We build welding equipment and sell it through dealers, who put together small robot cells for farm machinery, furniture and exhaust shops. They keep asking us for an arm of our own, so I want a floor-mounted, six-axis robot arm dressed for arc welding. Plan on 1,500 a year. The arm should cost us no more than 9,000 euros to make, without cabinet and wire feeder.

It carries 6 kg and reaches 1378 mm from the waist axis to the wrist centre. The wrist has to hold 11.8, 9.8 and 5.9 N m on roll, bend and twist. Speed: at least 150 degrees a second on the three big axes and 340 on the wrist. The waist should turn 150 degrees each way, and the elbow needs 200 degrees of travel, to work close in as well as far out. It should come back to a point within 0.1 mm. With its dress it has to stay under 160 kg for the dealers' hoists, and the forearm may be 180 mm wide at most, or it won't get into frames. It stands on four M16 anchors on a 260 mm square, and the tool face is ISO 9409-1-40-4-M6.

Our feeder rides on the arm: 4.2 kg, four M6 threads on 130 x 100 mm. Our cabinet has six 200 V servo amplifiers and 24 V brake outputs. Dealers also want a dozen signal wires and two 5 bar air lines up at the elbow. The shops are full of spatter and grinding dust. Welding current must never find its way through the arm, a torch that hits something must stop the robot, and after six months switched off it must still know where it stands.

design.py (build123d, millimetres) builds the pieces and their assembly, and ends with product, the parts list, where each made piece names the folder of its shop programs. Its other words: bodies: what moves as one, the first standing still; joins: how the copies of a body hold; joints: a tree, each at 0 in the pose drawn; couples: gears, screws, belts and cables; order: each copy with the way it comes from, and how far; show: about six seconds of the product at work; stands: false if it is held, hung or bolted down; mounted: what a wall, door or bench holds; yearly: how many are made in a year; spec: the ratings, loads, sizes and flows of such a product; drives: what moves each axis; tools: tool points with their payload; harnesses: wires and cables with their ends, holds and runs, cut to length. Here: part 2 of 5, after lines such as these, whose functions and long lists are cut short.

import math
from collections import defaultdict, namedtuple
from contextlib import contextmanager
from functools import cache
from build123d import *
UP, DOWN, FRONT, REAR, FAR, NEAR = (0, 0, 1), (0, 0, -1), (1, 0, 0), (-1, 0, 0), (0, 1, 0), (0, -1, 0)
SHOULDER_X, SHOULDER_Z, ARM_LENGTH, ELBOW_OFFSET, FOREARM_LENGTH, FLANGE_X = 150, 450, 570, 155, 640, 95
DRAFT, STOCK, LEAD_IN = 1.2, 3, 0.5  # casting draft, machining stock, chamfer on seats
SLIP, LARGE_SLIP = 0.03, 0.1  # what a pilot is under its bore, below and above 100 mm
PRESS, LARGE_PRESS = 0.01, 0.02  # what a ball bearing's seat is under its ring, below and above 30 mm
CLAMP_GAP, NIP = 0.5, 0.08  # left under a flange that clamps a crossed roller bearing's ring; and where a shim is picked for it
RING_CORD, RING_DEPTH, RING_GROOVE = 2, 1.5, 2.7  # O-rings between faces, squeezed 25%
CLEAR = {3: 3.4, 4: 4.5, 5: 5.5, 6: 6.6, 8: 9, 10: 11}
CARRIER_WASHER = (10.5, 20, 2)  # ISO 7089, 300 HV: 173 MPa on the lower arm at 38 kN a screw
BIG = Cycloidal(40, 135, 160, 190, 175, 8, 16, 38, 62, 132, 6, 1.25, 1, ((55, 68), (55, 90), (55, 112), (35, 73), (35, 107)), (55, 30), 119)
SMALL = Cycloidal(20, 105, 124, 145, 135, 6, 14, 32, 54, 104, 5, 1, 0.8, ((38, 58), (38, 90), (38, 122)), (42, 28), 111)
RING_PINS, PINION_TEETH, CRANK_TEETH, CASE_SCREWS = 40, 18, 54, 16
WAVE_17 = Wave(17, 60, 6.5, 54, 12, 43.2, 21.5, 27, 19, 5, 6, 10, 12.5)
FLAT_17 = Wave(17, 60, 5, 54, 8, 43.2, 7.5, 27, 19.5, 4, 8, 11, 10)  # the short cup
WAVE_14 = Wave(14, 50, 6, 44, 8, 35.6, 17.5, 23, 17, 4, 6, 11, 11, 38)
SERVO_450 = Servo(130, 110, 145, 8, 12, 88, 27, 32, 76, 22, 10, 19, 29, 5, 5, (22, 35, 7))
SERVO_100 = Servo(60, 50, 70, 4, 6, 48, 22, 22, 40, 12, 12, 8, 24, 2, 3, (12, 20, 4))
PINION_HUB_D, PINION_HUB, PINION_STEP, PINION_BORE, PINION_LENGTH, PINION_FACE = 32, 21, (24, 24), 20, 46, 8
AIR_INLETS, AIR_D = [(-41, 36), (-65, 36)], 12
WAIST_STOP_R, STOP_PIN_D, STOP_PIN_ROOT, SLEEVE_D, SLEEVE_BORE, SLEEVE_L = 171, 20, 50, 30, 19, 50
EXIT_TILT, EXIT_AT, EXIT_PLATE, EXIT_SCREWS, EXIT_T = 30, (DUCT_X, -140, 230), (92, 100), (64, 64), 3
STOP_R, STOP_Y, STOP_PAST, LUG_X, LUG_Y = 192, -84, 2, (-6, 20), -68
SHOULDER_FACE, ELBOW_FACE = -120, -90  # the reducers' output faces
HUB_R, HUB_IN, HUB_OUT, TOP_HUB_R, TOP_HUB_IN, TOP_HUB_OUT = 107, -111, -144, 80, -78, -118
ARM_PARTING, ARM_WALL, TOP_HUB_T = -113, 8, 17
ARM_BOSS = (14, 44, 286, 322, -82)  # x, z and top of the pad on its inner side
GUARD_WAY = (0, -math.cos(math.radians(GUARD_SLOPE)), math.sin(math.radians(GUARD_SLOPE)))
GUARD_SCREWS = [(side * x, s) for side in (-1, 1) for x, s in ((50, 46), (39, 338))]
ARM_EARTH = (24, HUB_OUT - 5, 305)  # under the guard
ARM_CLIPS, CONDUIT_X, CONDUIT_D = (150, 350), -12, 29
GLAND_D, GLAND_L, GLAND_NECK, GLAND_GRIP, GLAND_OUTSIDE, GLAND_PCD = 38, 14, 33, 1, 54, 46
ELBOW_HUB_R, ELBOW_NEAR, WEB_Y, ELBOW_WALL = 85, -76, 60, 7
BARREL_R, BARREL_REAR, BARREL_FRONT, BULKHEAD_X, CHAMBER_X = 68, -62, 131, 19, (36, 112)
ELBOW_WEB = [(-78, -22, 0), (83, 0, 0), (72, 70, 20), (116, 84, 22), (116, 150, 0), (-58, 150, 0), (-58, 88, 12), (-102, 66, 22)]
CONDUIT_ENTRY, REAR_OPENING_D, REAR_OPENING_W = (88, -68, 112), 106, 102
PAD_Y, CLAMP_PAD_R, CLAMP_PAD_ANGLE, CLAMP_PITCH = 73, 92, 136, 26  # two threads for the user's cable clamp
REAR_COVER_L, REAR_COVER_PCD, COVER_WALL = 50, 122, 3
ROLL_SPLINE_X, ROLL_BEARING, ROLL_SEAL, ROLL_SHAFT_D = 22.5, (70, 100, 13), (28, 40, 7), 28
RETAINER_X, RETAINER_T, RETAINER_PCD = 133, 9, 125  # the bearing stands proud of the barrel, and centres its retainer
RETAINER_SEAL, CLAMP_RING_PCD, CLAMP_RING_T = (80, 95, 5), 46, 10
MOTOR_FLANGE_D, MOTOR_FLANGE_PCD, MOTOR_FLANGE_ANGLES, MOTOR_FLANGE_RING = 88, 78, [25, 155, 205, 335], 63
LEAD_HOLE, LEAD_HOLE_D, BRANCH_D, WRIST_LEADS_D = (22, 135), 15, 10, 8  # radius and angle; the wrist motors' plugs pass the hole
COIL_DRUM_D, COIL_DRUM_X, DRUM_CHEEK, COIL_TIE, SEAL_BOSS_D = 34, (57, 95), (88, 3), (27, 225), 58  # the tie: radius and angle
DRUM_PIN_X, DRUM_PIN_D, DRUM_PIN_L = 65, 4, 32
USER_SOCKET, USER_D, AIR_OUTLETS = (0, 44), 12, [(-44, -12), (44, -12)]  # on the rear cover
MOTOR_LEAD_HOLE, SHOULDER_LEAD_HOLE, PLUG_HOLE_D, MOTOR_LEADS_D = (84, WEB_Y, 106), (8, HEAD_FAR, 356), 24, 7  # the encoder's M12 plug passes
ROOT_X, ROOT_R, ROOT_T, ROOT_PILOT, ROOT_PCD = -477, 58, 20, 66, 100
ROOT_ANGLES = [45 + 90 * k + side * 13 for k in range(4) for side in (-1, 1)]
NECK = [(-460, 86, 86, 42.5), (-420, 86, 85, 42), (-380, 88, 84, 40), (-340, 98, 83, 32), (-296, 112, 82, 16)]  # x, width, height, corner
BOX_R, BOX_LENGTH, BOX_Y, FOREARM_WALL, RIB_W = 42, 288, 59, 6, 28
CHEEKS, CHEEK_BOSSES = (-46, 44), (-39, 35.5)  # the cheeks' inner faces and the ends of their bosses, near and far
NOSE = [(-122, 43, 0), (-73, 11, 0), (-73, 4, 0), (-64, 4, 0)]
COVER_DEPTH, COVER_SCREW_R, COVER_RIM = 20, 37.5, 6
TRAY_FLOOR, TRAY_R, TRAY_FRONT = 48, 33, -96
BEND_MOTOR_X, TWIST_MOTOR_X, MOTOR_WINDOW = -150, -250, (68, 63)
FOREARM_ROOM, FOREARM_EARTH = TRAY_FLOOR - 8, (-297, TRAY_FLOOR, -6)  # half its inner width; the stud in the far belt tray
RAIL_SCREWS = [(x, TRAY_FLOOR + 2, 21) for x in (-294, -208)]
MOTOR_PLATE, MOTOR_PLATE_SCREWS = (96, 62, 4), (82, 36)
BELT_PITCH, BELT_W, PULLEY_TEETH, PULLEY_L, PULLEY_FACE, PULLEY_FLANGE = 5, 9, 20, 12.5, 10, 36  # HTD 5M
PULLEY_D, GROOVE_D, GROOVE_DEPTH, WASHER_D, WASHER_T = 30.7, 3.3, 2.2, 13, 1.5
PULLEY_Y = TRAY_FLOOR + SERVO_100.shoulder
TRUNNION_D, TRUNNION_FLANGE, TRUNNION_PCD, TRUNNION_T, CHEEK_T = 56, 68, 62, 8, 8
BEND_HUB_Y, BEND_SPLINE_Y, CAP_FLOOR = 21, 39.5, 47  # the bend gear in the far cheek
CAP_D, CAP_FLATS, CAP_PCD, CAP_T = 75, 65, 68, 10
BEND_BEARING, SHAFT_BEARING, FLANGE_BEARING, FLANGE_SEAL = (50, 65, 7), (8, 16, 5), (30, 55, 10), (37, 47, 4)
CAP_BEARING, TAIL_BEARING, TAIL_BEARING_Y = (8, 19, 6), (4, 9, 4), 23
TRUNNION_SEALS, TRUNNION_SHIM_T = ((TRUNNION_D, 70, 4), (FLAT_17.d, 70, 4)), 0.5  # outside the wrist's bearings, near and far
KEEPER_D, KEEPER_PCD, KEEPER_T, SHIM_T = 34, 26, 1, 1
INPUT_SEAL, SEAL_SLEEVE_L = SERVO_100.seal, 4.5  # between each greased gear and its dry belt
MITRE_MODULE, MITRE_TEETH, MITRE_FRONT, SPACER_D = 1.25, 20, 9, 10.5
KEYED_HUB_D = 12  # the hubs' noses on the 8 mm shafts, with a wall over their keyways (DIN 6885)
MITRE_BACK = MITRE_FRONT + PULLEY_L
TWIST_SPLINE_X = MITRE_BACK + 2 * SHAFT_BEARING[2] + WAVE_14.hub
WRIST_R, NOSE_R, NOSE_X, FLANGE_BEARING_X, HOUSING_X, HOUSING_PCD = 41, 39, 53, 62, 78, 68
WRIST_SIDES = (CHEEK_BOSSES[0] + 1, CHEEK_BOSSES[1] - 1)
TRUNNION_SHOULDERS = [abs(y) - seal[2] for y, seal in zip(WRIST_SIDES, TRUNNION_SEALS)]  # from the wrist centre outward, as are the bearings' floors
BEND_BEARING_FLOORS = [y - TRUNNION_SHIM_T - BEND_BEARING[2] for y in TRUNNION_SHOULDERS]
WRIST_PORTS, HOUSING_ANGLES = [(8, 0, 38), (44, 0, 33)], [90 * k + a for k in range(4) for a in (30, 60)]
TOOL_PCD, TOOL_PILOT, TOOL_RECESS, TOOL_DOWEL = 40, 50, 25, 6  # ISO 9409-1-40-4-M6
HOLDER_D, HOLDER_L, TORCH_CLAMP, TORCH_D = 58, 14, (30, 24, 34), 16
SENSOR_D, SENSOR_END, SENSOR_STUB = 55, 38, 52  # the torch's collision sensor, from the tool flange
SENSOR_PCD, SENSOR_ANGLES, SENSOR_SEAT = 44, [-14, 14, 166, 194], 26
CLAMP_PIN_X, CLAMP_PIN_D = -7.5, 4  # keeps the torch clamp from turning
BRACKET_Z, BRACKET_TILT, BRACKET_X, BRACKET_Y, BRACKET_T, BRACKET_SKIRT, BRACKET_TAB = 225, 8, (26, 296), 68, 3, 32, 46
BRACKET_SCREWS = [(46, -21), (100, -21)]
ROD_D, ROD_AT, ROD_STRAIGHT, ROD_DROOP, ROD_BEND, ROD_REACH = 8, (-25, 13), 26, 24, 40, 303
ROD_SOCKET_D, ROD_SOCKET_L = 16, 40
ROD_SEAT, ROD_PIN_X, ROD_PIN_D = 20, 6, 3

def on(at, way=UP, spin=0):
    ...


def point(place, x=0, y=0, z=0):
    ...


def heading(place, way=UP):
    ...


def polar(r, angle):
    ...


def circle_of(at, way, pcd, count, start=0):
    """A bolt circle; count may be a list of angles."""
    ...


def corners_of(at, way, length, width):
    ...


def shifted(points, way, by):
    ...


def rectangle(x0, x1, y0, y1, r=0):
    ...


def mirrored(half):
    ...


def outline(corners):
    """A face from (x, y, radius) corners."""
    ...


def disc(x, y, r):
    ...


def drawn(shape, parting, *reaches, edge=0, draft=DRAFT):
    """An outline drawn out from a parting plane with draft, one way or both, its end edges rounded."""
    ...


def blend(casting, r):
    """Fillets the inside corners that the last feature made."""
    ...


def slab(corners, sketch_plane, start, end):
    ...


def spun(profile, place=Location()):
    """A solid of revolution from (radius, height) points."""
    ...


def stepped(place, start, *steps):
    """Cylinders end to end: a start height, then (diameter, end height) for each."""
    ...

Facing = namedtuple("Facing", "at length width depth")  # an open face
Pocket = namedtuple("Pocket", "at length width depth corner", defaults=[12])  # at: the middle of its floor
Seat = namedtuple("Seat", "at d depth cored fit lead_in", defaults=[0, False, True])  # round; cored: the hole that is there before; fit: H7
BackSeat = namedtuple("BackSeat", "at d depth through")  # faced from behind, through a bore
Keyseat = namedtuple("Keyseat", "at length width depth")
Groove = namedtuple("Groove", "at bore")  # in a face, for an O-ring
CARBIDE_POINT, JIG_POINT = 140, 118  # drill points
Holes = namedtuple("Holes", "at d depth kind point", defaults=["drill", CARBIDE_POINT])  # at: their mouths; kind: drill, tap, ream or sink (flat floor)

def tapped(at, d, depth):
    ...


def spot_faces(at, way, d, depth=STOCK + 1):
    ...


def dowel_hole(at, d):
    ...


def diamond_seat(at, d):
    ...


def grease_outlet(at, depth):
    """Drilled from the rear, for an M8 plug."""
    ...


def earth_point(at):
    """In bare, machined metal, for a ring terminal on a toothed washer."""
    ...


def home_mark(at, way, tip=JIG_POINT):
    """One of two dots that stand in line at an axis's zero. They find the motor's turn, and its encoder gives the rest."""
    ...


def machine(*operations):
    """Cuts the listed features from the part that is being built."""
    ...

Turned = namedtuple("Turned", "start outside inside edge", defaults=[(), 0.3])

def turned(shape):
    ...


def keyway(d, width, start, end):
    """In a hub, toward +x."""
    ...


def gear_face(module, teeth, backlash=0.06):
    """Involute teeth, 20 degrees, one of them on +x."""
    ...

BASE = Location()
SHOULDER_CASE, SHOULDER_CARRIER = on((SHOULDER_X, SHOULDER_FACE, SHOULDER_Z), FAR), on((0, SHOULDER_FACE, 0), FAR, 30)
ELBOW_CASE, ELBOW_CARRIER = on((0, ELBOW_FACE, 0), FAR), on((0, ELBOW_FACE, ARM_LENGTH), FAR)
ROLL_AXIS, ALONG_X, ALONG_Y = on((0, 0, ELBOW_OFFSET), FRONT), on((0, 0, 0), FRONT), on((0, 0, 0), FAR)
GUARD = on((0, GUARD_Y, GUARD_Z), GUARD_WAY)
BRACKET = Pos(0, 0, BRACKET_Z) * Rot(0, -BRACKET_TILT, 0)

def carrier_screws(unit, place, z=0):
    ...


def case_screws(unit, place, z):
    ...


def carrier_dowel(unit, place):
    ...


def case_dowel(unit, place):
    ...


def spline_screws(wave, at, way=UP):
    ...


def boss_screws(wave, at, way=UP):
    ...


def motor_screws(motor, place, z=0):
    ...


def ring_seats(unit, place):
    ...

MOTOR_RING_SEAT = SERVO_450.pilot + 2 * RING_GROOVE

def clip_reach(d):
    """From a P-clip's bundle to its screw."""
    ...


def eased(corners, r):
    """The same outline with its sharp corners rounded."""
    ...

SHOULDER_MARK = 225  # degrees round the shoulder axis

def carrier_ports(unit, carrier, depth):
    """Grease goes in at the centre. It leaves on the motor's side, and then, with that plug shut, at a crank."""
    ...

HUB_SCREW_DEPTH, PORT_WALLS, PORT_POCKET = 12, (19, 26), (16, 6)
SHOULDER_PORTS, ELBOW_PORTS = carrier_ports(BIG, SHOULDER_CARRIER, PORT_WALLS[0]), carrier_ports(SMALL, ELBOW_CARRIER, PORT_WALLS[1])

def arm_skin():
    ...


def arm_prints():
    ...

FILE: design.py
@cache
def arm_cores():
    inner, outer = ARM_PARTING - ARM_WALL, HUB_OUT + ARM_WALL - 1
    (x0, x1, z0, z1, top), wall = ARM_BOSS, ARM_WALL - 1
    with BuildPart() as core:
        add(slab(mirrored([(50, 122, 12), (37, 415, 300), (42, 482, 12)]), Plane.XZ, 60, 150))
        add(slab([(inner, 110, 0), (inner, 292, 100), (TOP_HUB_IN - 10, 472, 30), (TOP_HUB_IN - 10, 490, 0), (outer + 9, 490, 0), (outer, 450, 30), (outer, 110, 0)], Plane.YZ, -60, 60), mode=Mode.INTERSECT)
        add(slab(rectangle(LUG_X[0] - 8, LUG_X[1] + 8, STOP_R - 14, STOP_R + 26, 8), Plane.XZ, 60, 150), mode=Mode.SUBTRACT)  # the stop lug's root joins both walls
        add(drawn(rectangle(x0 + wall, x1 - wall, z0 + wall, z1 - wall, 5), Plane.XZ.offset(2 - inner), inner - 2 - top + wall, edge=3))  # the pad is hollow
        add(arm_prints())
    return [core.part]


ARM_CLIP_PLACES = [on((CONDUIT_X, HUB_OUT, z), NEAR) for z in ARM_CLIPS]
ARM_CUTS = {
    FAR: [Seat((0, HUB_IN, 0), 2 * HUB_R + 4, STOCK + 1),
          Seat((0, SHOULDER_FACE + 6, 0), BIG.flange + 4, HUB_IN - SHOULDER_FACE - 6),
          Seat((0, SHOULDER_FACE + 3, 0), BIG.pilot + 4, 3),
          Seat((0, SHOULDER_FACE, 0), BIG.output, 3, fit=True),
          Seat((0, TOP_HUB_IN, ARM_LENGTH), 2 * TOP_HUB_R + 4, STOCK + 1),
          Seat((0, ELBOW_FACE + 6, ARM_LENGTH), SMALL.flange + 4, TOP_HUB_IN - ELBOW_FACE - 6),
          Seat((0, ELBOW_FACE + 3, ARM_LENGTH), SMALL.pilot + 4, 3),
          Seat((0, ELBOW_FACE, ARM_LENGTH), SMALL.output, 3, fit=True),
          *ring_seats(BIG, SHOULDER_CARRIER), *ring_seats(SMALL, ELBOW_CARRIER),
          Pocket((0, HUB_OUT + 4, -HUB_R - 14), 60, 30, HUB_IN - HUB_OUT + 8),  # takes off the gate
          Holes(carrier_screws(BIG, SHOULDER_CARRIER) + carrier_screws(SMALL, ELBOW_CARRIER), CLEAR[10], 25),
          *diamond_seat(carrier_dowel(BIG, SHOULDER_CARRIER), 8), *diamond_seat(carrier_dowel(SMALL, ELBOW_CARRIER), 8)],
    NEAR: [*[Seat(point(SHOULDER_CARRIER, 0, y, -HUB_SCREW_DEPTH), 30, 13) for y in (44, -44)],
           *[Seat(at, CARRIER_WASHER[1] + 2, 13) for at in carrier_screws(BIG, SHOULDER_CARRIER, -HUB_SCREW_DEPTH)],
           *[Seat(at, CARRIER_WASHER[1] + 2, 10) for at in carrier_screws(SMALL, ELBOW_CARRIER, -TOP_HUB_T)],
           Seat(ARM_EARTH, 18, STOCK)]}
# The grease ports come first: the casting is screwed down through them, with the heads sunk in their pockets.
ARM_FIRST_CUTS = {FAR: [Holes(carrier_ports(BIG, SHOULDER_CARRIER, -16) + carrier_ports(SMALL, ELBOW_CARRIER, -16), PORT_POCKET[0], PORT_POCKET[1] + 16, point=JIG_POINT)],
                  NEAR: [tapped(SHOULDER_PORTS + ELBOW_PORTS, 6, 23), tapped([point(clip, clip_reach(CONDUIT_D)) for clip in ARM_CLIP_PLACES], 5, 9)]}
HUB_MARK_WAY = heading(on((0, 0, 0), NEAR, SHOULDER_MARK), FRONT)
ARM_LAST_CUTS = {GUARD_WAY: [tapped([point(GUARD, x, s) for x, s in GUARD_SCREWS], 5, 12)], NEAR: [earth_point([ARM_EARTH])],
                 tuple(HUB_MARK_WAY): [home_mark(HUB_MARK_WAY * HUB_R + Vector(0, HUB_IN - 5, 0), HUB_MARK_WAY)],
                 REAR: [home_mark((0.7 - TOP_HUB_R, TOP_HUB_IN - 3, ARM_LENGTH), REAR)]}


@cache
def make_lower_arm():
    with BuildPart() as arm:
        add(arm_skin())
        add(arm_cores(), mode=Mode.SUBTRACT)
        machine(ARM_FIRST_CUTS, ARM_CUTS, ARM_LAST_CUTS)
    return arm.part


ELBOW_MOTOR_Y = ELBOW_FACE + SMALL.motor
ROLL_BEARING_X = RETAINER_X - ROLL_BEARING[2]
ROLL_SHAFT_X = ROLL_SPLINE_X + WAVE_17.cup
ROLL_SEAL_X = ROLL_SHAFT_X + 2


def bracket_screws(y):
    return [point(BRACKET, x, y, z) for x, z in BRACKET_SCREWS]


CLAMP_PAD = Plane.XZ.rotated((0, -CLAMP_PAD_ANGLE, 0))


@cache
def elbow_skin():
    side = Plane.XZ
    with BuildPart() as skin:
        add(stepped(ROLL_AXIS * Rot(0, 0, 90), BARREL_REAR - 9, (2 * BARREL_R, BARREL_FRONT + 9)))
        add(drawn(rectangle(BARREL_REAR - 4, BARREL_FRONT + 4, 0, 300), side, 80, -80), mode=Mode.INTERSECT)
        add(drawn(eased(ELBOW_WEB, 14), side, WEB_Y, -WEB_Y, edge=10))
        add(drawn([(-120, -90, 0), (120, -90, 0), (120, 76, 0), (-67, 76, 0), (-67, 96, 0), (-120, 96, 0)], side.offset(-80), 80 - ELBOW_MOTOR_Y - 2), mode=Mode.SUBTRACT)  # room for the motor
        add(drawn(disc(0, 0, ELBOW_HUB_R), side, STOCK - ELBOW_NEAR, -ELBOW_MOTOR_Y - STOCK))
        add(drawn(disc(CONDUIT_ENTRY[0], CONDUIT_ENTRY[2], GLAND_OUTSIDE / 2 + 1), side.offset(40), -38 - CONDUIT_ENTRY[1]))
        blend(skin, 2)
        add(drawn(rectangle(-22, 26, 70, 108, 6), side, PAD_Y, edge=3))
        blend(skin, 6)
        add(drawn(rectangle(ELBOW_HUB_R - 15, CLAMP_PAD_R + 11, -CLAMP_PITCH / 2 - 11, CLAMP_PITCH / 2 + 11, 10), CLAMP_PAD, PAD_Y, edge=3))
        for p in bracket_screws(0):
            add(drawn(disc(p.X, p.Z, 11), side, BRACKET_Y + 2, -BRACKET_Y))
    return skin.part


@cache
def elbow_prints():
    side = Plane.XZ
    ends = drawn(rectangle(BARREL_REAR - 40, BARREL_FRONT + 40, 0, 300), side, REAR_OPENING_W / 2, -REAR_OPENING_W / 2)
    return [stepped(ROLL_AXIS, BARREL_REAR - 50, (REAR_OPENING_D, BARREL_REAR + 20)) & ends, stepped(ROLL_AXIS, 100, (92, BARREL_FRONT + 50)) & ends,
            drawn(disc(0, 0, SMALL.pilot / 2 - STOCK), side.offset(30), 80), drawn(disc(0, 0, SERVO_450.pilot / 2 - STOCK), side.offset(10), -65)]


@cache
def elbow_cores():
    room_d, r, tip = 2 * (BARREL_R - ELBOW_WALL), SEAL_BOSS_D / 2, ROLL_SEAL_X + ROLL_SEAL[2] + 2
    with BuildPart() as boss:  # round the roll's seal; the wrist harness slides over it
        with BuildSketch(Plane.XZ):
            add(outline([(0, BULKHEAD_X, 0), (r + 10, BULKHEAD_X, 0), (r + 10, CHAMBER_X[0], 0), (r, CHAMBER_X[0], 6), (r, tip, 4), (0, tip, 0)]))
        revolve(axis=Axis.Z)
    with BuildPart() as barrel:
        add(stepped(ROLL_AXIS * Rot(0, 0, 90), BARREL_REAR + 14, (room_d, CHAMBER_X[1])))
        add(slab(rectangle(ELBOW_WALL - WEB_Y, WEB_Y - ELBOW_WALL, 89, 150, 8), Plane.YZ, BARREL_REAR + 15, CHAMBER_X[1] - 5))
        add(slab(rectangle(-70, 70, 111, 230), Plane.YZ, BULKHEAD_X - STOCK, CHAMBER_X[0]), mode=Mode.SUBTRACT)  # the leads pass under the bulkhead
        add(ROLL_AXIS * boss.part, mode=Mode.SUBTRACT)
        add(stepped(on(CONDUIT_ENTRY, FAR), 0, (GLAND_D + 12, GLAND_L + 4)), mode=Mode.SUBTRACT)  # the gland's shoulder
        add(stepped(ROLL_AXIS, 0, (ROLL_SHAFT_D + 4, 70)))
        add(elbow_prints()[:2])
    with BuildPart() as hub:
        add(stepped(ELBOW_CASE, SMALL.length + 2, (146, SMALL.motor - 22)))
        add(elbow_prints()[2:])
    return [barrel.part, hub.part]


def on_roll_axis(x, y=0, z=0):
    return Vector(x, y, ELBOW_OFFSET + z)


# A bracket on the far wall reaches under the bulkhead, and holds the fixed end of the wrist harness along its coil
WRIST_TIE, TIE_SCREWS = Vector(42, 14, 94), [(x, WEB_Y, 106) for x in (-12, 4)]
ROLL_OUTLET = on_roll_axis(29, BARREL_R)
ELBOW_OUTLET = Vector(-97.5, -17, 55)  # high in the room behind the reducer
ELBOW_EARTHS = [on_roll_axis(BARREL_REAR, side * (REAR_OPENING_W / 2 + 6)) for side in (-1, 1)]  # under the rear cover
ELBOW_JIG_CUTS = {REAR: [*grease_outlet(ELBOW_OUTLET, 57), home_mark((1.5 - ELBOW_HUB_R, ELBOW_NEAR + 3, 0), REAR)]}
ELBOW_CUTS = {
    NEAR: [Seat((0, ELBOW_NEAR, 0), 2 * ELBOW_HUB_R + 4, STOCK + 1, 114),
           Seat(point(ELBOW_CASE, z=SMALL.back), SMALL.flange + 2, SMALL.back - SMALL.front, 114),
           Seat(point(ELBOW_CASE, z=SMALL.length + 3), SMALL.pilot, SMALL.length + 3 - SMALL.back, 114, True),
           Seat(point(ELBOW_CASE, z=SMALL.motor + 4), SERVO_450.pilot, 27, 100, True),
           BackSeat(point(ELBOW_CASE, z=SMALL.motor), 2 * ELBOW_HUB_R + 2, 6, SERVO_450.pilot),
           BackSeat(point(ELBOW_CASE, z=SMALL.motor - RING_DEPTH), MOTOR_RING_SEAT, 6, SERVO_450.pilot),
           Seat(CONDUIT_ENTRY, GLAND_OUTSIDE + 6, 3), Seat(Vector(CONDUIT_ENTRY) + Vector(0, GLAND_L, 0), GLAND_D, GLAND_L, fit=True),
           Seat(Vector(CONDUIT_ENTRY) + Vector(0, GLAND_L + 6, 0), GLAND_NECK, 6), tapped(circle_of(CONDUIT_ENTRY, NEAR, GLAND_PCD, 4), 3, 10),
           spot_faces(bracket_screws(-BRACKET_Y), NEAR, 22), *diamond_seat(case_dowel(SMALL, ELBOW_CASE), 6),
           tapped(case_screws(SMALL, ELBOW_CASE, SMALL.back) + bracket_screws(-BRACKET_Y) + [point(CLAMP_PAD.location, CLAMP_PAD_R, side * CLAMP_PITCH / 2, PAD_Y) for side in (-1, 1)], 6, 14)],
    FAR: [tapped(motor_screws(SERVO_450, ELBOW_CASE, SMALL.motor), 8, 15),
          tapped(bracket_screws(BRACKET_Y), 6, 14),
          Holes([MOTOR_LEAD_HOLE], PLUG_HOLE_D, 12), Holes(TIE_SCREWS, CLEAR[5], 10),
          tapped([ROLL_OUTLET], 6, 10), Holes([ROLL_OUTLET], 5, 46)],
    FRONT: [Seat(on_roll_axis(BARREL_FRONT), 2 * BARREL_R + 4, 5, 90),
            Seat(on_roll_axis(ROLL_BEARING_X), ROLL_BEARING[1], BARREL_FRONT - ROLL_BEARING_X, 90, True),
            tapped(circle_of(on_roll_axis(BARREL_FRONT), FRONT, RETAINER_PCD, 8, 22.5), 4, 12)],
    REAR: [Seat(on_roll_axis(BARREL_REAR), 2 * BARREL_R + 4, 5, REAR_OPENING_W - 2),
           Seat(on_roll_axis(BULKHEAD_X), MOTOR_FLANGE_D + 4, STOCK + 1, 30),
           Seat(on_roll_axis(ROLL_SPLINE_X), WAVE_17.d, ROLL_SPLINE_X - BULKHEAD_X, 30, True),
           Seat(on_roll_axis(ROLL_SEAL_X), 48, ROLL_SEAL_X - ROLL_SPLINE_X, 30),
           Seat(on_roll_axis(ROLL_SEAL_X + ROLL_SEAL[2]), ROLL_SEAL[1], ROLL_SEAL[2], 30, True),
           tapped(circle_of(on_roll_axis(BARREL_REAR), REAR, REAR_COVER_PCD, 4, 45), 4, 10), earth_point(ELBOW_EARTHS),
           tapped(circle_of(on_roll_axis(BULKHEAD_X), REAR, MOTOR_FLANGE_PCD, MOTOR_FLANGE_ANGLES), 5, 11),
           tapped(spline_screws(WAVE_17, on_roll_axis(ROLL_SPLINE_X), REAR), 3, 7)]}


@cache
def make_elbow_housing():
    with BuildPart() as housing:
        add(elbow_skin())
        add(elbow_cores(), mode=Mode.SUBTRACT)
        machine(ELBOW_CUTS, ELBOW_JIG_CUTS)
    return housing.part


def stadium(r):
    """The outline of the forearm's side, from the wrist centre back."""
    with BuildSketch() as sketch:
        with Locations((-BOX_LENGTH / 2, 0)):
            SlotCenterToCenter(BOX_LENGTH, 2 * r)
    return sketch.face()


COVER_SCREWS = [(-BOX_LENGTH * k / 4, side * COVER_SCREW_R) for side in (1, -1) for k in range(5)] + [(COVER_SCREW_R, 0), (-BOX_LENGTH - COVER_SCREW_R, 0)]


def fork_gap(near, far):
    return [(near - 1, -48, 0), (far + 1, -48, 0), (far, 0, 0), (far + 1, 48, 0), (near - 1, 48, 0), (near, 0, 0)]


@cache
def forearm_skin():
    with BuildPart() as ribs:
        add(drawn(rectangle(ROOT_X + 5, -320, -RIB_W / 2, RIB_W / 2), Plane.XY, 60, -60, draft=3))
        add(slab(rectangle(ROOT_X + 5, -320, -70, 70), Plane.XY, -RIB_W / 2, RIB_W / 2))
        add(spun([(0, ROOT_X), (ROOT_R - 1, ROOT_X), (ROOT_R - 1, -440), (ROOT_R - 4, -410), (BOX_R - 2, -325), (0, -325)], ALONG_X * Rot(0, 0, 45)), mode=Mode.INTERSECT)
    with BuildPart() as root:
        add(stepped(ALONG_X, ROOT_X - 9, (2 * ROOT_R, ROOT_X + ROOT_T)))
        add(drawn(rectangle(ROOT_X - 4, 0, -80, 80), Plane.XY, 70, -70), mode=Mode.INTERSECT)
    with BuildPart() as fork:  # the gap that the wrist swings in
        add(slab(fork_gap(*CHEEKS), Plane.YZ, -130, 60))
        add(slab([(50, 43, 0)] + NOSE + [(x, -z, r) for x, z, r in reversed(NOSE)] + [(50, -43, 0)], Plane.XZ, -60, 60), mode=Mode.INTERSECT)
        for boss, way in zip(CHEEK_BOSSES, (NEAR, FAR)):
            add(spun([(0, 0), (BOX_R - 4, 0), (BOX_R - 0.5, 14), (0, 14)], on((0, boss, 0), way)), mode=Mode.SUBTRACT)
        add(slab(fork_gap(WRIST_SIDES[0] - 2, WRIST_SIDES[1] + 2), Plane.YZ, -45, 45))
    with BuildPart() as skin:
        extrude(Plane.XZ * stadium(BOX_R), BOX_Y + 9, both=True)
        add(drawn(rectangle(-400, 99, -BOX_Y - STOCK, BOX_Y + STOCK), Plane.XY, 50, -50), mode=Mode.INTERSECT)
        loft([Plane.YZ.offset(x) * outline(rectangle(-w / 2, w / 2, -h / 2, h / 2, r)) for x, w, h, r in NECK])
        add([ribs.part, root.part])
        add(fork.part, mode=Mode.SUBTRACT)
    return skin.part


@cache
def forearm_prints():
    """The belt trays in both sides, and the bore of the root."""
    plan = drawn(rectangle(ROOT_X - 40, 0, -BOX_Y - 25, BOX_Y + 25), Plane.XY, 50, -50)
    rear = -BOX_LENGTH - TRAY_R
    tray = [(rear, -TRAY_R, TRAY_R - 1), (TRAY_FRONT, -TRAY_R, 8), (TRAY_FRONT, TRAY_R, 8), (rear, TRAY_R, TRAY_R - 1)]
    return [slab(tray, Plane.XZ, side * (TRAY_FLOOR + 2), side * 99) & plan for side in (1, -1)] + [stepped(ALONG_X, ROOT_X - 50, (ROOT_PILOT - 2 * STOCK, -440)) & plan]


@cache
def forearm_cores():
    high, wide = BOX_R - FOREARM_WALL, FOREARM_ROOM
    with BuildPart() as core:
        loft([Plane.YZ.offset(x + 8) * outline(rectangle(-high, high, 6 - h / 2, h / 2 - 6, min(r - 6, high - 1))) for x, w, h, r in NECK])
        add(slab([(-306, -high, 10), (-122, -high, 8), (-82, -10, 5), (-82, 10, 5), (-122, high, 8), (-306, high, 10)], Plane.XZ, -wide, wide))
        for x in (BEND_MOTOR_X, TWIST_MOTOR_X):
            add(slab(rectangle(x - MOTOR_WINDOW[0] / 2, x + MOTOR_WINDOW[0] / 2, -MOTOR_WINDOW[1] / 2, MOTOR_WINDOW[1] / 2, 5), Plane.XZ, -55, 55))
        add(slab(rectangle(BEND_MOTOR_X - 49, BEND_MOTOR_X, -26, 26, 8), Plane.XZ, 30, 55))  # a finger's way to the bend motor's plugs
        add(forearm_prints())
    return [core.part]


def forearm_side(side, motor_x):
    return [Facing((-BOX_LENGTH / 2, side * BOX_Y, 0), BOX_LENGTH + 2 * BOX_R + 4, 2 * BOX_R + 4, STOCK + 1),
            Pocket((motor_x, side * TRAY_FLOOR, 0), MOTOR_PLATE[0] + 4, MOTOR_PLATE[1] + 2, BOX_Y - TRAY_FLOOR, 10),
            tapped([(x, side * BOX_Y, z) for x, z in COVER_SCREWS], 4, 8),
            tapped(corners_of((motor_x, side * TRAY_FLOOR, 0), (0, side, 0), *MOTOR_PLATE_SCREWS), 4, 10)]


TWIST_FLOOR = CHEEK_T - CHEEK_BOSSES[0]
FOREARM_CUTS = {
    NEAR: forearm_side(-1, TWIST_MOTOR_X) + [
           Seat((0, -TWIST_FLOOR, 0), TRUNNION_FLANGE + 0.5, BOX_Y - TWIST_FLOOR), Seat((0, 1 - TWIST_FLOOR, 0), TRUNNION_D + 1, 1),
           tapped(circle_of((0, -TWIST_FLOOR, 0), NEAR, TRUNNION_PCD, 6, 30), 3, CHEEK_T + 1)],
    FAR: forearm_side(1, BEND_MOTOR_X) + [  # both trunnion bores in line
          Pocket((0, CAP_FLOOR, 0), CAP_FLATS + 2, CAP_FLATS + 2, BOX_Y - CAP_FLOOR, 20),
          Seat((0, CHEEK_BOSSES[1], 0), FLAT_17.d, CAP_FLOOR - CHEEK_BOSSES[1], fit=True), Seat((0, -TWIST_FLOOR, 0), TRUNNION_D, CHEEK_T, fit=True, lead_in=False),
          Seat(FOREARM_EARTH, 30, STOCK), earth_point([FOREARM_EARTH]),
          tapped(circle_of((0, CAP_FLOOR, 0), FAR, CAP_PCD, 4, 45), 4, 12), Holes(RAIL_SCREWS, CLEAR[5], 12)],
    REAR: [Seat((ROOT_X, 0, 0), 2 * ROOT_R + 4, 5, 58),
           Seat((ROOT_X + 5, 0, 0), ROOT_PILOT, 5, 58, True),
           Holes(circle_of((ROOT_X, 0, 0), REAR, ROOT_PCD, ROOT_ANGLES), CLEAR[6], ROOT_T + 1), dowel_hole((ROOT_X, ROOT_PCD / 2, 0), 6)]}
FOREARM_MARKS = {DOWN: [home_mark((0, CHEEK_BOSSES[1] + 5, 2.8 - BOX_R), DOWN)]}


@cache
def make_forearm():
    with BuildPart() as forearm:
        add(forearm_skin())
        add(forearm_cores(), mode=Mode.SUBTRACT)
        machine(FOREARM_CUTS, FOREARM_MARKS)
    return forearm.part


BEND_BOSS_Y, BEND_ROOM_Y = BEND_SPLINE_Y - FLAT_17.cup, BEND_BEARING_FLOORS[1] - 0.5
TWIST_ROOM_X = TWIST_SPLINE_X - WAVE_14.width - 2

WRIST_OUTLETS = [(0, 17, 1 - WRIST_R), (TWIST_ROOM_X + 2.6, 0, 1 - NOSE_R)]  # of the bend's and the twist's grease; the mitre gears' is the rear plug
WRIST_PLUG = (2 - WRIST_R, 0, 0)  # the twist shaft goes in here


@cache
def wrist_skin():
    with BuildPart() as skin:
        add(stepped(ALONG_Y, -50, (2 * WRIST_R, 50)))
        add(spun([(0, 0), (NOSE_R - 6, 0), (NOSE_R, 30), (NOSE_R, NOSE_X + 9), (0, NOSE_X + 9)], ALONG_X))
        add(drawn(rectangle(-50, NOSE_X + STOCK, WRIST_SIDES[0] - STOCK, NOSE_R + 1), Plane.XY, 50, -50), mode=Mode.INTERSECT)
    return skin.part


@cache
def wrist_cores():
    return [spun([(0, -8), (14, -8), (16, -6), (16, 75), (0, 76)], on((0, 0, 0), NEAR)), spun([(0, 38), (20, 38), (22, 40), (22, 95), (0, 96)], ALONG_X)]


def trunnion_seats(side, way, cored):
    """For the lip seal, the bearing, and a relief under its inner ring."""
    (_, d, width), shoulder, floor = TRUNNION_SEALS[side], TRUNNION_SHOULDERS[side], BEND_BEARING_FLOORS[side]
    return [Seat(Vector(way) * shoulder, d, width, cored, True),
            Seat(Vector(way) * floor, BEND_BEARING[1] - LARGE_PRESS, shoulder - floor, cored, True),
            Seat(Vector(way) * (floor - 0.5), BEND_BEARING[1] - 4, 0.5, cored)]


WRIST_CUTS = {
    NEAR: [Seat((0, WRIST_SIDES[0], 0), 2 * BOX_R + 2, STOCK + 1, 30),
           *trunnion_seats(0, NEAR, 30),
           Seat((0, 14.5, 0), 38, 14 + BEND_BEARING_FLOORS[0], 0)],
    FAR: [Seat((0, WRIST_SIDES[1], 0), 2 * BOX_R + 2, 6.5),
          *trunnion_seats(1, FAR, 0),
          Seat((0, BEND_HUB_Y, 0), FLAT_17.boss, BEND_ROOM_Y - BEND_HUB_Y, fit=True),
          Holes([(0, BEND_ROOM_Y, -22)], 4, 6),
          tapped(boss_screws(FLAT_17, (0, BEND_HUB_Y, 0), FAR), FLAT_17.boss_screw, 10)],
    FRONT: [Seat((NOSE_X, 0, 0), 2 * NOSE_R + 4, STOCK + 1, 42),
            Seat((TWIST_ROOM_X, 0, 0), WAVE_14.d, NOSE_X - TWIST_ROOM_X, 0, True),
            Seat((TWIST_SPLINE_X - WAVE_14.hub, 0, 0), 36, TWIST_ROOM_X - TWIST_SPLINE_X + WAVE_14.hub),
            Holes([(TWIST_SPLINE_X - WAVE_14.hub, 0, 0)], 13.5, 15),
            Seat((MITRE_BACK, 0, 0), SHAFT_BEARING[1] - PRESS, 2 * SHAFT_BEARING[2], 13.5, True),
            tapped(circle_of((NOSE_X, 0, 0), FRONT, HOUSING_PCD, HOUSING_ANGLES), 4, 10), dowel_hole((NOSE_X, HOUSING_PCD / 2, 0), 4)],
    UP: [spot_faces(WRIST_PORTS, UP, 16, 7), tapped(WRIST_PORTS, 6, 7), Holes(WRIST_PORTS, 5, 24)],  # room for a grease gun's coupler
    REAR: [spot_faces([WRIST_PLUG], REAR, 16), tapped([WRIST_PLUG], 12, 24)]}
WRIST_JIG_CUTS = {FRONT: [tapped(circle_of((TWIST_SPLINE_X - WAVE_14.hub, 0, 0), FRONT, KEEPER_PCD, 3, 90), 3, 6)],
                  DOWN: [tapped(shifted(WRIST_OUTLETS, DOWN, 1), 6, 11), Holes(WRIST_OUTLETS, 5, 19), home_mark((0, WRIST_SIDES[1] - 3, -WRIST_R), DOWN)]}


@cache
def make_wrist_body():
    with BuildPart() as wrist:
        add(wrist_skin())
        add(wrist_cores(), mode=Mode.SUBTRACT)
        machine(WRIST_CUTS, WRIST_JIG_CUTS)
    return wrist.part


RIM_STOCK = 1.5


def dished(rim, room, depth, edge, screws, outward):
    """Skin and room of a die cast cover that stands on z = 0; each screw sits in a notch that opens outward."""
    floor = Plane.XY.offset(-RIM_STOCK)
    notch, boss = (drawn(rectangle(-r, 16, -r, r, r - 0.1), Plane.XY.offset(depth + 1), z - depth - 1, draft=1)
                   for r, z in ((4.2 + depth / 60, COVER_RIM), (4.2 + depth / 60 + COVER_WALL, -RIM_STOCK - 1)))
    places = [Pos(x, y) * Rot(0, 0, a) for (x, y), a in zip(screws, outward)]
    with BuildPart() as skin:
        add(drawn(rim, floor, depth + RIM_STOCK, edge=edge, draft=3))
        add([place * notch for place in places], mode=Mode.SUBTRACT)
    with BuildPart() as hollow:
        add(drawn(room, floor, depth + RIM_STOCK - COVER_WALL, edge=edge - COVER_WALL, draft=3))
        add([place * boss for place in places], mode=Mode.SUBTRACT)
    return skin.part, hollow.part


def side_cover_form():
    return dished(stadium(BOX_R), stadium(BOX_R - COVER_WALL - 0.5), COVER_DEPTH, 9, COVER_SCREWS, [90] * 5 + [-90] * 5 + [0, 180])


SIDE_COVER_CUTS = {DOWN: [Facing((-BOX_LENGTH / 2, 0, 0), BOX_LENGTH + 2 * BOX_R + 10, 2 * BOX_R + 10, RIM_STOCK + 1),
                          Holes([(x, y, 0) for x, y in COVER_SCREWS], CLEAR[4], COVER_RIM + 1)]}


@cache
def make_side_cover():
    skin, room = side_cover_form()
    with BuildPart() as cover:
        add(skin)
        add(room, mode=Mode.SUBTRACT)
        machine(SIDE_COVER_CUTS)
    return cover.part


def rear_cover_form():
    angles = range(45, 360, 90)
    return dished(disc(0, 0, BARREL_R), disc(0, 0, BARREL_R - COVER_WALL - 1), REAR_COVER_L, 10, [polar(REAR_COVER_PCD / 2, a) for a in angles], angles)


REAR_COVER_CUTS = {DOWN: [Facing((0, 0, 0), 2 * BARREL_R + 10, 2 * BARREL_R + 10, RIM_STOCK + 1),
                          Holes(circle_of((0, 0, 0), UP, REAR_COVER_PCD, 4, 45), CLEAR[4], COVER_RIM + 1),
                          Holes([(USER_SOCKET[0], -USER_SOCKET[1], REAR_COVER_L - 5)], USER_D, 6),
                          Holes([(y, -z, REAR_COVER_L - 5) for y, z in AIR_OUTLETS], AIR_D, 6)]}


@cache
def make_rear_cover():
    skin, room = rear_cover_form()
    with BuildPart() as cover:
        add(skin)
        add(room, mode=Mode.SUBTRACT)
        machine(REAR_COVER_CUTS)
    return cover.part


# ---------------------------------------------------------------- Turned and milled pieces

def pinion_blank(unit):
    tip, neck = unit.module * (PINION_TEETH + 2), unit.module * (PINION_TEETH - 3)
    return Turned(0, ((PINION_HUB_D, PINION_HUB), PINION_STEP, (neck, PINION_LENGTH - PINION_FACE), (tip, PINION_LENGTH)), ((SERVO_450.shaft, PINION_BORE), (CLEAR[5], PINION_LENGTH)))


def input_pinion(unit):
    """Sits on the motor's keyed shaft and drives the crank gears"""
    teeth = Plane.XY.offset(PINION_LENGTH - PINION_FACE)
    with BuildPart() as pinion:
        add(turned(pinion_blank(unit)))
        with BuildSketch(teeth):
            Circle(PINION_HUB_D / 2)
            add(gear_face(unit.module, PINION_TEETH), mode=Mode.SUBTRACT)
        extrude(amount=PINION_FACE, mode=Mode.SUBTRACT)
        add(keyway(SERVO_450.shaft, SERVO_450.key, 0, PINION_BORE - 2), mode=Mode.SUBTRACT)
    return pinion.part


@cache
def make_main_pinion():
    return input_pinion(BIG)


@cache
def make_elbow_pinion():
    return input_pinion(SMALL)


# The roll shaft's z is the elbow housing's x.
ROOT_FACE = FOREARM_LENGTH + ROOT_X
ROLL_SHAFT = Turned(ROLL_SHAFT_X - 2, ((WAVE_17.bore - SLIP, ROLL_SHAFT_X), (ROLL_SHAFT_D, ROLL_BEARING_X + CLAMP_GAP), (ROLL_BEARING[0], RETAINER_X), (RETAINER_SEAL[0], RETAINER_X + RETAINER_T + 1),
                                       (2 * ROOT_R, ROOT_FACE), (ROOT_PILOT - SLIP, ROOT_FACE + 4)), edge=0.5)
ROLL_SHAFT_CUTS = {UP: [tapped(circle_of((0, 0, ROOT_FACE), UP, ROOT_PCD, ROOT_ANGLES), 6, 13),
                        Seat((0, 0, RETAINER_X + 2), 62, ROOT_FACE + 2 - RETAINER_X), dowel_hole((ROOT_PCD / 2, 0, ROOT_FACE), 6),
                        Holes([(*polar(*LEAD_HOLE), RETAINER_X + 2)], LEAD_HOLE_D, 16),
                        Holes(circle_of((0, 0, RETAINER_X + 2), UP, CLAMP_RING_PCD, 4), CLEAR[5], 16)],
                   DOWN: [tapped(boss_screws(WAVE_17, (0, 0, ROLL_SHAFT_X)), WAVE_17.boss_screw, 9)]}
ROLL_SHAFT_JIG_CUTS = {REAR: [home_mark((-ROOT_R, 0, RETAINER_X + RETAINER_T + 4), REAR), Holes([(-ROLL_SHAFT_D / 2, 0, DRUM_PIN_X)], DRUM_PIN_D, ROLL_SHAFT_D + 1)]}


@cache
def make_roll_shaft():
    with BuildPart() as shaft:
        add(turned(ROLL_SHAFT))
        machine(ROLL_SHAFT_CUTS, ROLL_SHAFT_JIG_CUTS)
    return shaft.part


CLAMP_RING = Turned(0, ((RETAINER_SEAL[0], CLAMP_RING_T),), ((ROLL_SHAFT_D + 0.5, CLAMP_RING_T),), 0.5)
CLAMP_RING_CUTS = {UP: [tapped(circle_of((0, 0, CLAMP_RING_T), UP, CLAMP_RING_PCD, 4), 5, CLAMP_RING_T + 2), Seat((*polar(*LEAD_HOLE), -0.5), LEAD_HOLE_D + 3, CLAMP_RING_T + 0.5)]}


@cache
def make_roll_clamp_ring():
    with BuildPart() as ring:
        add(turned(CLAMP_RING))
        machine(CLAMP_RING_CUTS)
    return ring.part


# The loop closes on the drum's core. It is tied to the cheek, and goes on through it; the rim keeps it from dropping behind
DRUM_FRONT, DRUM_RIM = COIL_DRUM_X[1] + DRUM_CHEEK[1], ROLL_BEARING_X - CLAMP_RING_T - 1
COIL_DRUM = Turned(COIL_DRUM_X[0], ((COIL_DRUM_D, COIL_DRUM_X[1]), (DRUM_CHEEK[0], DRUM_RIM)), ((ROLL_SHAFT_D + 0.1, DRUM_FRONT), (DRUM_CHEEK[0] - 4, DRUM_RIM)), 0.6)
COIL_DRUM_CUTS = {REAR: [Holes([(-COIL_DRUM_D / 2, 0, DRUM_PIN_X)], DRUM_PIN_D, COIL_DRUM_D + 1)],
                  UP: [Holes([(*polar(r, COIL_TIE[1] - past), DRUM_FRONT)], d, DRUM_CHEEK[1] + 1) for r, past, d in ((COIL_TIE[0] - 5, 0, 4), (COIL_TIE[0] + 5, 0, 4), (29.5, 48, 23))]}


@cache
def make_coil_drum():
    with BuildPart() as drum:
        add(turned(COIL_DRUM))
        machine(COIL_DRUM_CUTS)
    return drum.part


RETAINER_SEAL_TOP = RETAINER_SEAL[2] + 2
RETAINER = Turned(BARREL_FRONT + CLAMP_GAP - RETAINER_X, ((2 * BARREL_R - 2, RETAINER_T),),
                  ((ROLL_BEARING[1] + LARGE_SLIP, 0), (RETAINER_SEAL[1], RETAINER_SEAL_TOP), (RETAINER_SEAL[0] + 4, RETAINER_T)), 0.4)
RETAINER_CUTS = {UP: [Holes(circle_of((0, 0, RETAINER_T), UP, RETAINER_PCD, 8, 22.5), CLEAR[4], RETAINER_T + 2.5), home_mark((-ROOT_R - 3, 0, RETAINER_T), UP, CARBIDE_POINT)]}


@cache
def make_roll_retainer():
    with BuildPart() as retainer:
        add(turned(RETAINER))
        machine(RETAINER_CUTS)
    return retainer.part


# The roll motor's flange centres on the circular spline; z runs back from the bulkhead
ROLL_MOTOR_X = ROLL_SPLINE_X - WAVE_17.hub - SERVO_100.shoulder
MOTOR_FLANGE_T = BULKHEAD_X - ROLL_MOTOR_X
MOTOR_FLANGE = Turned(0, ((MOTOR_FLANGE_D, MOTOR_FLANGE_T),), ((WAVE_17.d, 7), (SERVO_100.pilot, MOTOR_FLANGE_T - RING_DEPTH), (SERVO_100.pilot + 2 * RING_GROOVE, MOTOR_FLANGE_T)))
ROLL_INLET = (0, -38, MOTOR_FLANGE_T)
MOTOR_FLANGE_CUTS = {UP: [Holes(circle_of((0, 0, MOTOR_FLANGE_T), UP, MOTOR_FLANGE_PCD, MOTOR_FLANGE_ANGLES), CLEAR[5], MOTOR_FLANGE_T + 0.5),
                          tapped(motor_screws(SERVO_100, BASE, MOTOR_FLANGE_T), 4, 10), tapped([ROLL_INLET], 6, 8)],
                     DOWN: [Groove((0, 0, 0), MOTOR_FLANGE_RING)]}
GREASE_WAY_CUTS = {(0, *polar(1, -30)): [Holes([(0, -25, 4)], 4, 14)]}  # from behind the wave generator to the inlet


@cache
def make_roll_motor_flange():
    with BuildPart() as flange:
        add(turned(MOTOR_FLANGE))
        machine(MOTOR_FLANGE_CUTS, GREASE_WAY_CUTS)
    return flange.part


# The trunnions carry the wrist's bearings; z runs outward from the wrist centre
BEARING_LIP, BEARING_BOSS = 13.5, 25
SLEEVE_Y = PULLEY_Y - SEAL_SLEEVE_L
INPUT_SEAL_Y, BOSS_END = SLEEVE_Y + 1, PULLEY_Y + 1
BEND_TRUNNION = Turned(BEND_BEARING_FLOORS[1], ((BEND_BEARING[0], TRUNNION_SHOULDERS[1]), (FLAT_17.d - SLIP, BEND_SPLINE_Y)), ((45, BEND_SPLINE_Y),))
BEND_TRUNNION_CUTS = {UP: [tapped(spline_screws(FLAT_17, (0, 0, BEND_SPLINE_Y)), 3, 6)]}
# Each of the cross shaft's bearings goes in from its own end. The inner one is pressed onto its shoulder; the outer one slides.
TWIST_TRUNNION = Turned(MITRE_BACK, ((BEARING_BOSS, BEND_BEARING_FLOORS[0]), (BEND_BEARING[0], TRUNNION_SHOULDERS[0]), (TRUNNION_D - SLIP, TWIST_FLOOR),
                                     (TRUNNION_FLANGE, TWIST_FLOOR + TRUNNION_T), (BEARING_BOSS, BOSS_END)),
                        ((SHAFT_BEARING[1] - PRESS, MITRE_BACK + SHAFT_BEARING[2]), (BEARING_LIP, SLEEVE_Y - SHAFT_BEARING[2] - 0.1), (SHAFT_BEARING[1], INPUT_SEAL_Y), (INPUT_SEAL[1], BOSS_END)))
TRUNNION_SCREWS = circle_of((0, 0, TWIST_FLOOR + TRUNNION_T), UP, TRUNNION_PCD, 6, 30)
TWIST_TRUNNION_CUTS = {UP: [Holes(TRUNNION_SCREWS, CLEAR[3], TRUNNION_T + 0.5)]}
# Eight screws join cap, circular spline and bend trunnion, and four hold the cap in the cheek.
CAP_Y, CAP_BEARING_Y = BEND_SPLINE_Y + FLAT_17.width, BEND_SPLINE_Y + FLAT_17.hub
CAP_TOP = CAP_Y + CAP_T
BEND_INLET = Vector(-PULLEY_FLANGE / 2 - 8.5, 0, CAP_TOP)  # between the belt's strands, where a 16 mm coupler passes the pulley
BEND_CAP = Turned(CAP_Y, ((FLAT_17.d - SLIP, CAP_FLOOR), (CAP_D, CAP_TOP), (32, BOSS_END)),
                  ((44, CAP_BEARING_Y), (CAP_BEARING[1] - PRESS, SLEEVE_Y), (BEARING_LIP, INPUT_SEAL_Y), (INPUT_SEAL[1], BOSS_END)))
BEND_CAP_CUTS = {DOWN: [*[Pocket((*polar(CAP_FLATS / 2 + 7, a), CAP_TOP + 0.5), *((50, 14) if a % 180 else (14, 50)), CAP_TOP + 1 - CAP_FLOOR, 6) for a in range(0, 360, 90)],
                        Holes(spline_screws(FLAT_17, (0, 0, CAP_Y)), CLEAR[3], CAP_T + 0.5),
                        Holes(circle_of((0, 0, CAP_FLOOR), UP, CAP_PCD, 4, 45), CLEAR[4], CAP_TOP + 0.5 - CAP_FLOOR),
                        Keyseat((BEND_INLET.X + 3.5, 0, CAP_Y + 3), 10, 4, 3),  # from the inlet to the recess behind the wave generator
                        tapped(circle_of((0, 0, CAP_BEARING_Y), DOWN, KEEPER_PCD, 3, 90), 3, 6)],
                 UP: [tapped([BEND_INLET], 6, 6.5)]}
# The hub stands between wrist body and flexspline; the bend shaft's tail bearing slides in its bore.
BEND_HUB = Turned(BEND_HUB_Y, ((FLAT_17.boss - SLIP, BEND_BOSS_Y), (FLAT_17.bore - SLIP, BEND_BOSS_Y + 2)), ((TAIL_BEARING[1], BEND_BOSS_Y + 2),))
BEND_HUB_CUTS = {UP: [Holes(boss_screws(FLAT_17, (0, 0, BEND_BOSS_Y)), CLEAR[FLAT_17.boss_screw], BEND_BOSS_Y - BEND_HUB_Y + 0.5)]}


@cache
def make_bend_hub():
    with BuildPart() as hub:
        add(turned(BEND_HUB))
        machine(BEND_HUB_CUTS)
    return hub.part


@cache
def make_bend_trunnion():
    with BuildPart() as trunnion:
        add(turned(BEND_TRUNNION))
        machine(BEND_TRUNNION_CUTS)
    return trunnion.part


@cache
def make_twist_trunnion():
    with BuildPart() as trunnion:
        add(turned(TWIST_TRUNNION))
        machine(TWIST_TRUNNION_CUTS)
    return trunnion.part


@cache
def make_bend_input_cap():
    with BuildPart() as cap:
        add(turned(BEND_CAP))
        machine(BEND_CAP_CUTS)
    return cap.part


# The wrist's shafts: an end screw clamps hub, bearings and hub against the head
INPUT_STACK, CROSS_STACK, BEND_STACK = TWIST_SPLINE_X - MITRE_FRONT, PULLEY_Y + PULLEY_L - MITRE_FRONT, PULLEY_Y + PULLEY_L - BEND_SPLINE_Y
SHAFT_KEY = (6, 2)


def key_heights(stack):
    return 4.5, stack - 5


def wrist_shaft_blank(stack):
    return Turned(-2, ((10, 0), (SHAFT_BEARING[0], stack - 0.5)))


def wrist_shaft_cuts(stack):
    return {UP: [tapped([(0, 0, stack - 0.5)], 3, 8)], FRONT: [Keyseat((SHAFT_BEARING[0] / 2 - 1.2, 0, z), SHAFT_KEY[1], SHAFT_KEY[0], 2) for z in key_heights(stack)]}


BEND_TAIL = TAIL_BEARING_Y - BEND_SPLINE_Y
BEND_SHAFT = Turned(BEND_TAIL, ((TAIL_BEARING[0] + PRESS / 2, BEND_TAIL + TAIL_BEARING[2]), (5.5, -2), *wrist_shaft_blank(BEND_STACK).outside), edge=0.2)


def wrist_shaft(stack, blank=None):
    with BuildPart() as shaft:
        add(turned(blank or wrist_shaft_blank(stack)))
        machine(wrist_shaft_cuts(stack))
    return shaft.part


@cache
def make_input_shaft():
    return wrist_shaft(INPUT_STACK)


@cache
def make_cross_shaft():
    return wrist_shaft(CROSS_STACK)


@cache
def make_bend_shaft():
    return wrist_shaft(BEND_STACK, BEND_SHAFT)


SEAL_SLEEVE = Turned(0, ((SPACER_D, 0.6), (INPUT_SEAL[0], SEAL_SLEEVE_L)), ((SHAFT_BEARING[0], SEAL_SLEEVE_L),), 0.2)  # the seal's lip runs on it


@cache
def make_seal_sleeve():
    with BuildPart() as sleeve:
        add(turned(SEAL_SLEEVE))
    return sleeve.part


SPACER_L = SLEEVE_Y - MITRE_BACK - 2 * SHAFT_BEARING[2]
SPACER = Turned(0, ((SPACER_D, SPACER_L),), ((SHAFT_BEARING[0] + 0.2, SPACER_L),), 0.2)


@cache
def make_bearing_spacer():
    with BuildPart() as spacer:
        add(turned(SPACER))
    return spacer.part


PULLEY = Turned(0, ((KEYED_HUB_D, 1.5), (PULLEY_FLANGE, PULLEY_L - PULLEY_FACE), (PULLEY_D, PULLEY_L)), ((SERVO_100.shaft, PULLEY_L),), 0.2)


@cache
def make_pulley():
    with BuildPart() as pulley:
        add(turned(PULLEY))
        with BuildSketch(Plane.XY.offset(PULLEY_L)):
            with PolarLocations(PULLEY_D / 2, PULLEY_TEETH):
                SlotOverall(2 * GROOVE_DEPTH, GROOVE_D)
        extrude(amount=-PULLEY_FACE, mode=Mode.SUBTRACT)
        add(keyway(SERVO_100.shaft, SERVO_100.key, 0, PULLEY_L), mode=Mode.SUBTRACT)
    return pulley.part


# The z of gear holder, flange housing and tool flange is the wrist's x.
# The gear holder carries the twist's circular spline, so that both splines are meshed in plain view and the wave generator goes in last.
FLANGE_LIP_X, GEAR_HOLDER_X = FLANGE_BEARING_X + FLANGE_BEARING[2], NOSE_X + 3
FLANGE_SEAL_X = FLANGE_LIP_X + SHIM_T + FLANGE_SEAL[2]
HOUSING_SCREWS = circle_of((0, 0, HOUSING_X - 8), UP, HOUSING_PCD, HOUSING_ANGLES)
GEAR_HOLDER = Turned(TWIST_SPLINE_X, ((WAVE_14.d - SLIP, NOSE_X), (2 * WRIST_R - 1, GEAR_HOLDER_X), (FLANGE_BEARING[1] - SLIP, FLANGE_BEARING_X)),
                     ((WAVE_14.pilot, GEAR_HOLDER_X), (FLANGE_SEAL[1], FLANGE_BEARING_X)))
GEAR_HOLDER_CUTS = {DOWN: [Keyseat((0, WAVE_14.pcd / 2, TWIST_SPLINE_X + 4), 5, 14, 4),  # from the grease inlet to the cup
                           Holes(circle_of((0, 0, NOSE_X), UP, HOUSING_PCD, HOUSING_ANGLES), CLEAR[4], GEAR_HOLDER_X - NOSE_X + 0.5),
                           Holes([(HOUSING_PCD / 2, 0, NOSE_X)], CLAMP_PIN_D + 0.1, GEAR_HOLDER_X - NOSE_X + 0.5),
                           tapped(spline_screws(WAVE_14, (0, 0, TWIST_SPLINE_X)), 3, 7.5)]}
FLANGE_HOUSING = Turned(GEAR_HOLDER_X + CLAMP_GAP, ((2 * WRIST_R - 1, HOUSING_X),), ((FLANGE_BEARING[1], FLANGE_LIP_X), (FLANGE_SEAL[1], FLANGE_SEAL_X), (FLANGE_SEAL[0] + 4, HOUSING_X)), 0.4)
FLANGE_HOUSING_CUTS = {UP: [spot_faces(HOUSING_SCREWS, UP, 8, 8), Holes(HOUSING_SCREWS, CLEAR[4], HOUSING_X - GEAR_HOLDER_X - 8), home_mark((0, -HOLDER_D / 2 - 3, HOUSING_X), UP)],
                       DOWN: [Holes([(HOUSING_PCD / 2, 0, FLANGE_HOUSING.start)], CLAMP_PIN_D + 0.1, 3)]}
TOOL_FLANGE = Turned(FLANGE_BEARING_X - 4, ((WAVE_14.bore - SLIP, FLANGE_BEARING_X + NIP), (FLANGE_BEARING[0], FLANGE_LIP_X + SHIM_T), (FLANGE_SEAL[0], HOUSING_X + 1),
                                            (HOLDER_D, FLANGE_X - 6), (TOOL_PILOT - SLIP, FLANGE_X)), edge=0.5)
TOOL_SCREWS = circle_of((0, 0, FLANGE_X), UP, TOOL_PCD, 4, 45)
TOOL_FLANGE_CUTS = {UP: [Seat((0, 0, FLANGE_X - 6), TOOL_RECESS, 6, fit=True), tapped(TOOL_SCREWS, 6, 10), dowel_hole((0, TOOL_PCD / 2, FLANGE_X), TOOL_DOWEL)],
                    DOWN: [tapped(boss_screws(WAVE_14, (0, 0, FLANGE_BEARING_X)), WAVE_14.boss_screw, 9)]}
TOOL_FLANGE_MARKS = {NEAR: [home_mark((0, -HOLDER_D / 2, HOUSING_X + 4), NEAR)]}


@cache
def make_gear_holder():
    with BuildPart() as holder:
        add(turned(GEAR_HOLDER))
        machine(GEAR_HOLDER_CUTS)
    return holder.part


@cache
def make_flange_housing():
    with BuildPart() as housing:
        add(turned(FLANGE_HOUSING))
        machine(FLANGE_HOUSING_CUTS)
    return housing.part


@cache
def make_tool_flange():
    with BuildPart() as flange:
        add(turned(TOOL_FLANGE))
        machine(TOOL_FLANGE_CUTS, TOOL_FLANGE_MARKS)
    return flange.part


# The holder insulates the torch from the arm: its own screws and the sensor's stand on two circles, and no metal joins them.
HOLDER = Turned(-4, ((SENSOR_D + 2, HOLDER_L), (TOOL_RECESS - SLIP, HOLDER_L + 3)), edge=0.8)
HOLDER_SCREWS = circle_of((0, 0, 6), UP, TOOL_PCD, 4, 45)
HOLDER_CUTS = {UP: [spot_faces(HOLDER_SCREWS, UP, 11, HOLDER_L - 6), Holes(HOLDER_SCREWS, CLEAR[6], 6.5), tapped(circle_of((0, 0, HOLDER_L), UP, SENSOR_PCD, SENSOR_ANGLES), 4, 9.2)],
               DOWN: [Seat((0, 0, 0), TOOL_PILOT, -HOLDER.start, fit=True), Holes([(0, TOOL_PCD / 2, 0)], TOOL_DOWEL + 0.1, 7)]}


@cache
def make_tool_holder():
    with BuildPart() as holder:
        add(turned(HOLDER))
        machine(HOLDER_CUTS)
    return holder.part


TORCH_Z, TORCH_FOOT, TORCH_CORNER = TORCH_CLAMP[2] - 12, 6, 3
TORCH_CLAMP_CUTS = {UP: [spot_faces([(0, 0, TORCH_FOOT)], UP, 11, TORCH_CLAMP[2] - TORCH_FOOT), Holes([(0, 0, TORCH_FOOT)], CLEAR[6], TORCH_FOOT + 0.5)],
                    DOWN: [Holes([(CLAMP_PIN_X, 0, 0)], CLAMP_PIN_D + 0.1, 5)],
                    FRONT: [tapped([(TORCH_CLAMP[0] / 2, 0, TORCH_Z)], 6, 10)],
                    FAR: [Holes([(0, TORCH_CLAMP[1] / 2, TORCH_Z)], TORCH_D, TORCH_CLAMP[1] + 0.5)]}


@cache
def make_torch_clamp():
    with BuildPart() as clamp:
        with BuildSketch():
            RectangleRounded(*TORCH_CLAMP[:2], TORCH_CORNER)
        extrude(amount=TORCH_CLAMP[2])
        machine(TORCH_CLAMP_CUTS)
    return clamp.part


ROD_SOCKET = Turned(0, ((ROD_SOCKET_D, ROD_SOCKET_L),), edge=0.5)
ROD_SOCKET_CUTS = {UP: [Holes([(0, 0, ROD_SOCKET_L)], ROD_D, ROD_SEAT + 1, "ream")], DOWN: [tapped([(0, 0, 0)], 8, 11)]}
ROD_PIN_CUTS = {REAR: [Holes([(-ROD_SOCKET_D / 2, 0, ROD_SOCKET_L - ROD_SEAT + ROD_PIN_X)], ROD_PIN_D, ROD_SOCKET_D + 1)]}


@cache
def make_rod_socket():
    with BuildPart() as socket:
        add(turned(ROD_SOCKET))
        machine(ROD_SOCKET_CUTS, ROD_PIN_CUTS)
    return socket.part


# The cup is drawn up behind the conduit plate
GLAND_CUP = Turned(-GLAND_L - EXIT_T, ((GLAND_OUTSIDE, 0),), ((GLAND_NECK, -GLAND_L), (GLAND_D, 0)), 0.5)
GLAND_SCREWS = [polar(GLAND_PCD / 2, a) for a in range(0, 360, 90)]
GLAND_CUP_CUTS = {UP: [Holes([(*at, 0) for at in GLAND_SCREWS], CLEAR[3], 1 - GLAND_CUP.start)]}


@cache
def make_gland_cup():
    with BuildPart() as cup:
        add(turned(GLAND_CUP))
        machine(GLAND_CUP_CUTS)
    return cup.part


STOP_PIN = Turned(-STOP_PIN_ROOT, ((STOP_PIN_D - SLIP, SLEEVE_L),), edge=1)
STOP_PIN_CUTS = {UP: [Holes([(0, 0, SLEEVE_L)], 8, 12, "tap", JIG_POINT)]}


@cache
def make_stop_pin():
    with BuildPart() as pin:
        add(turned(STOP_PIN))
        machine(STOP_PIN_CUTS)
    return pin.part
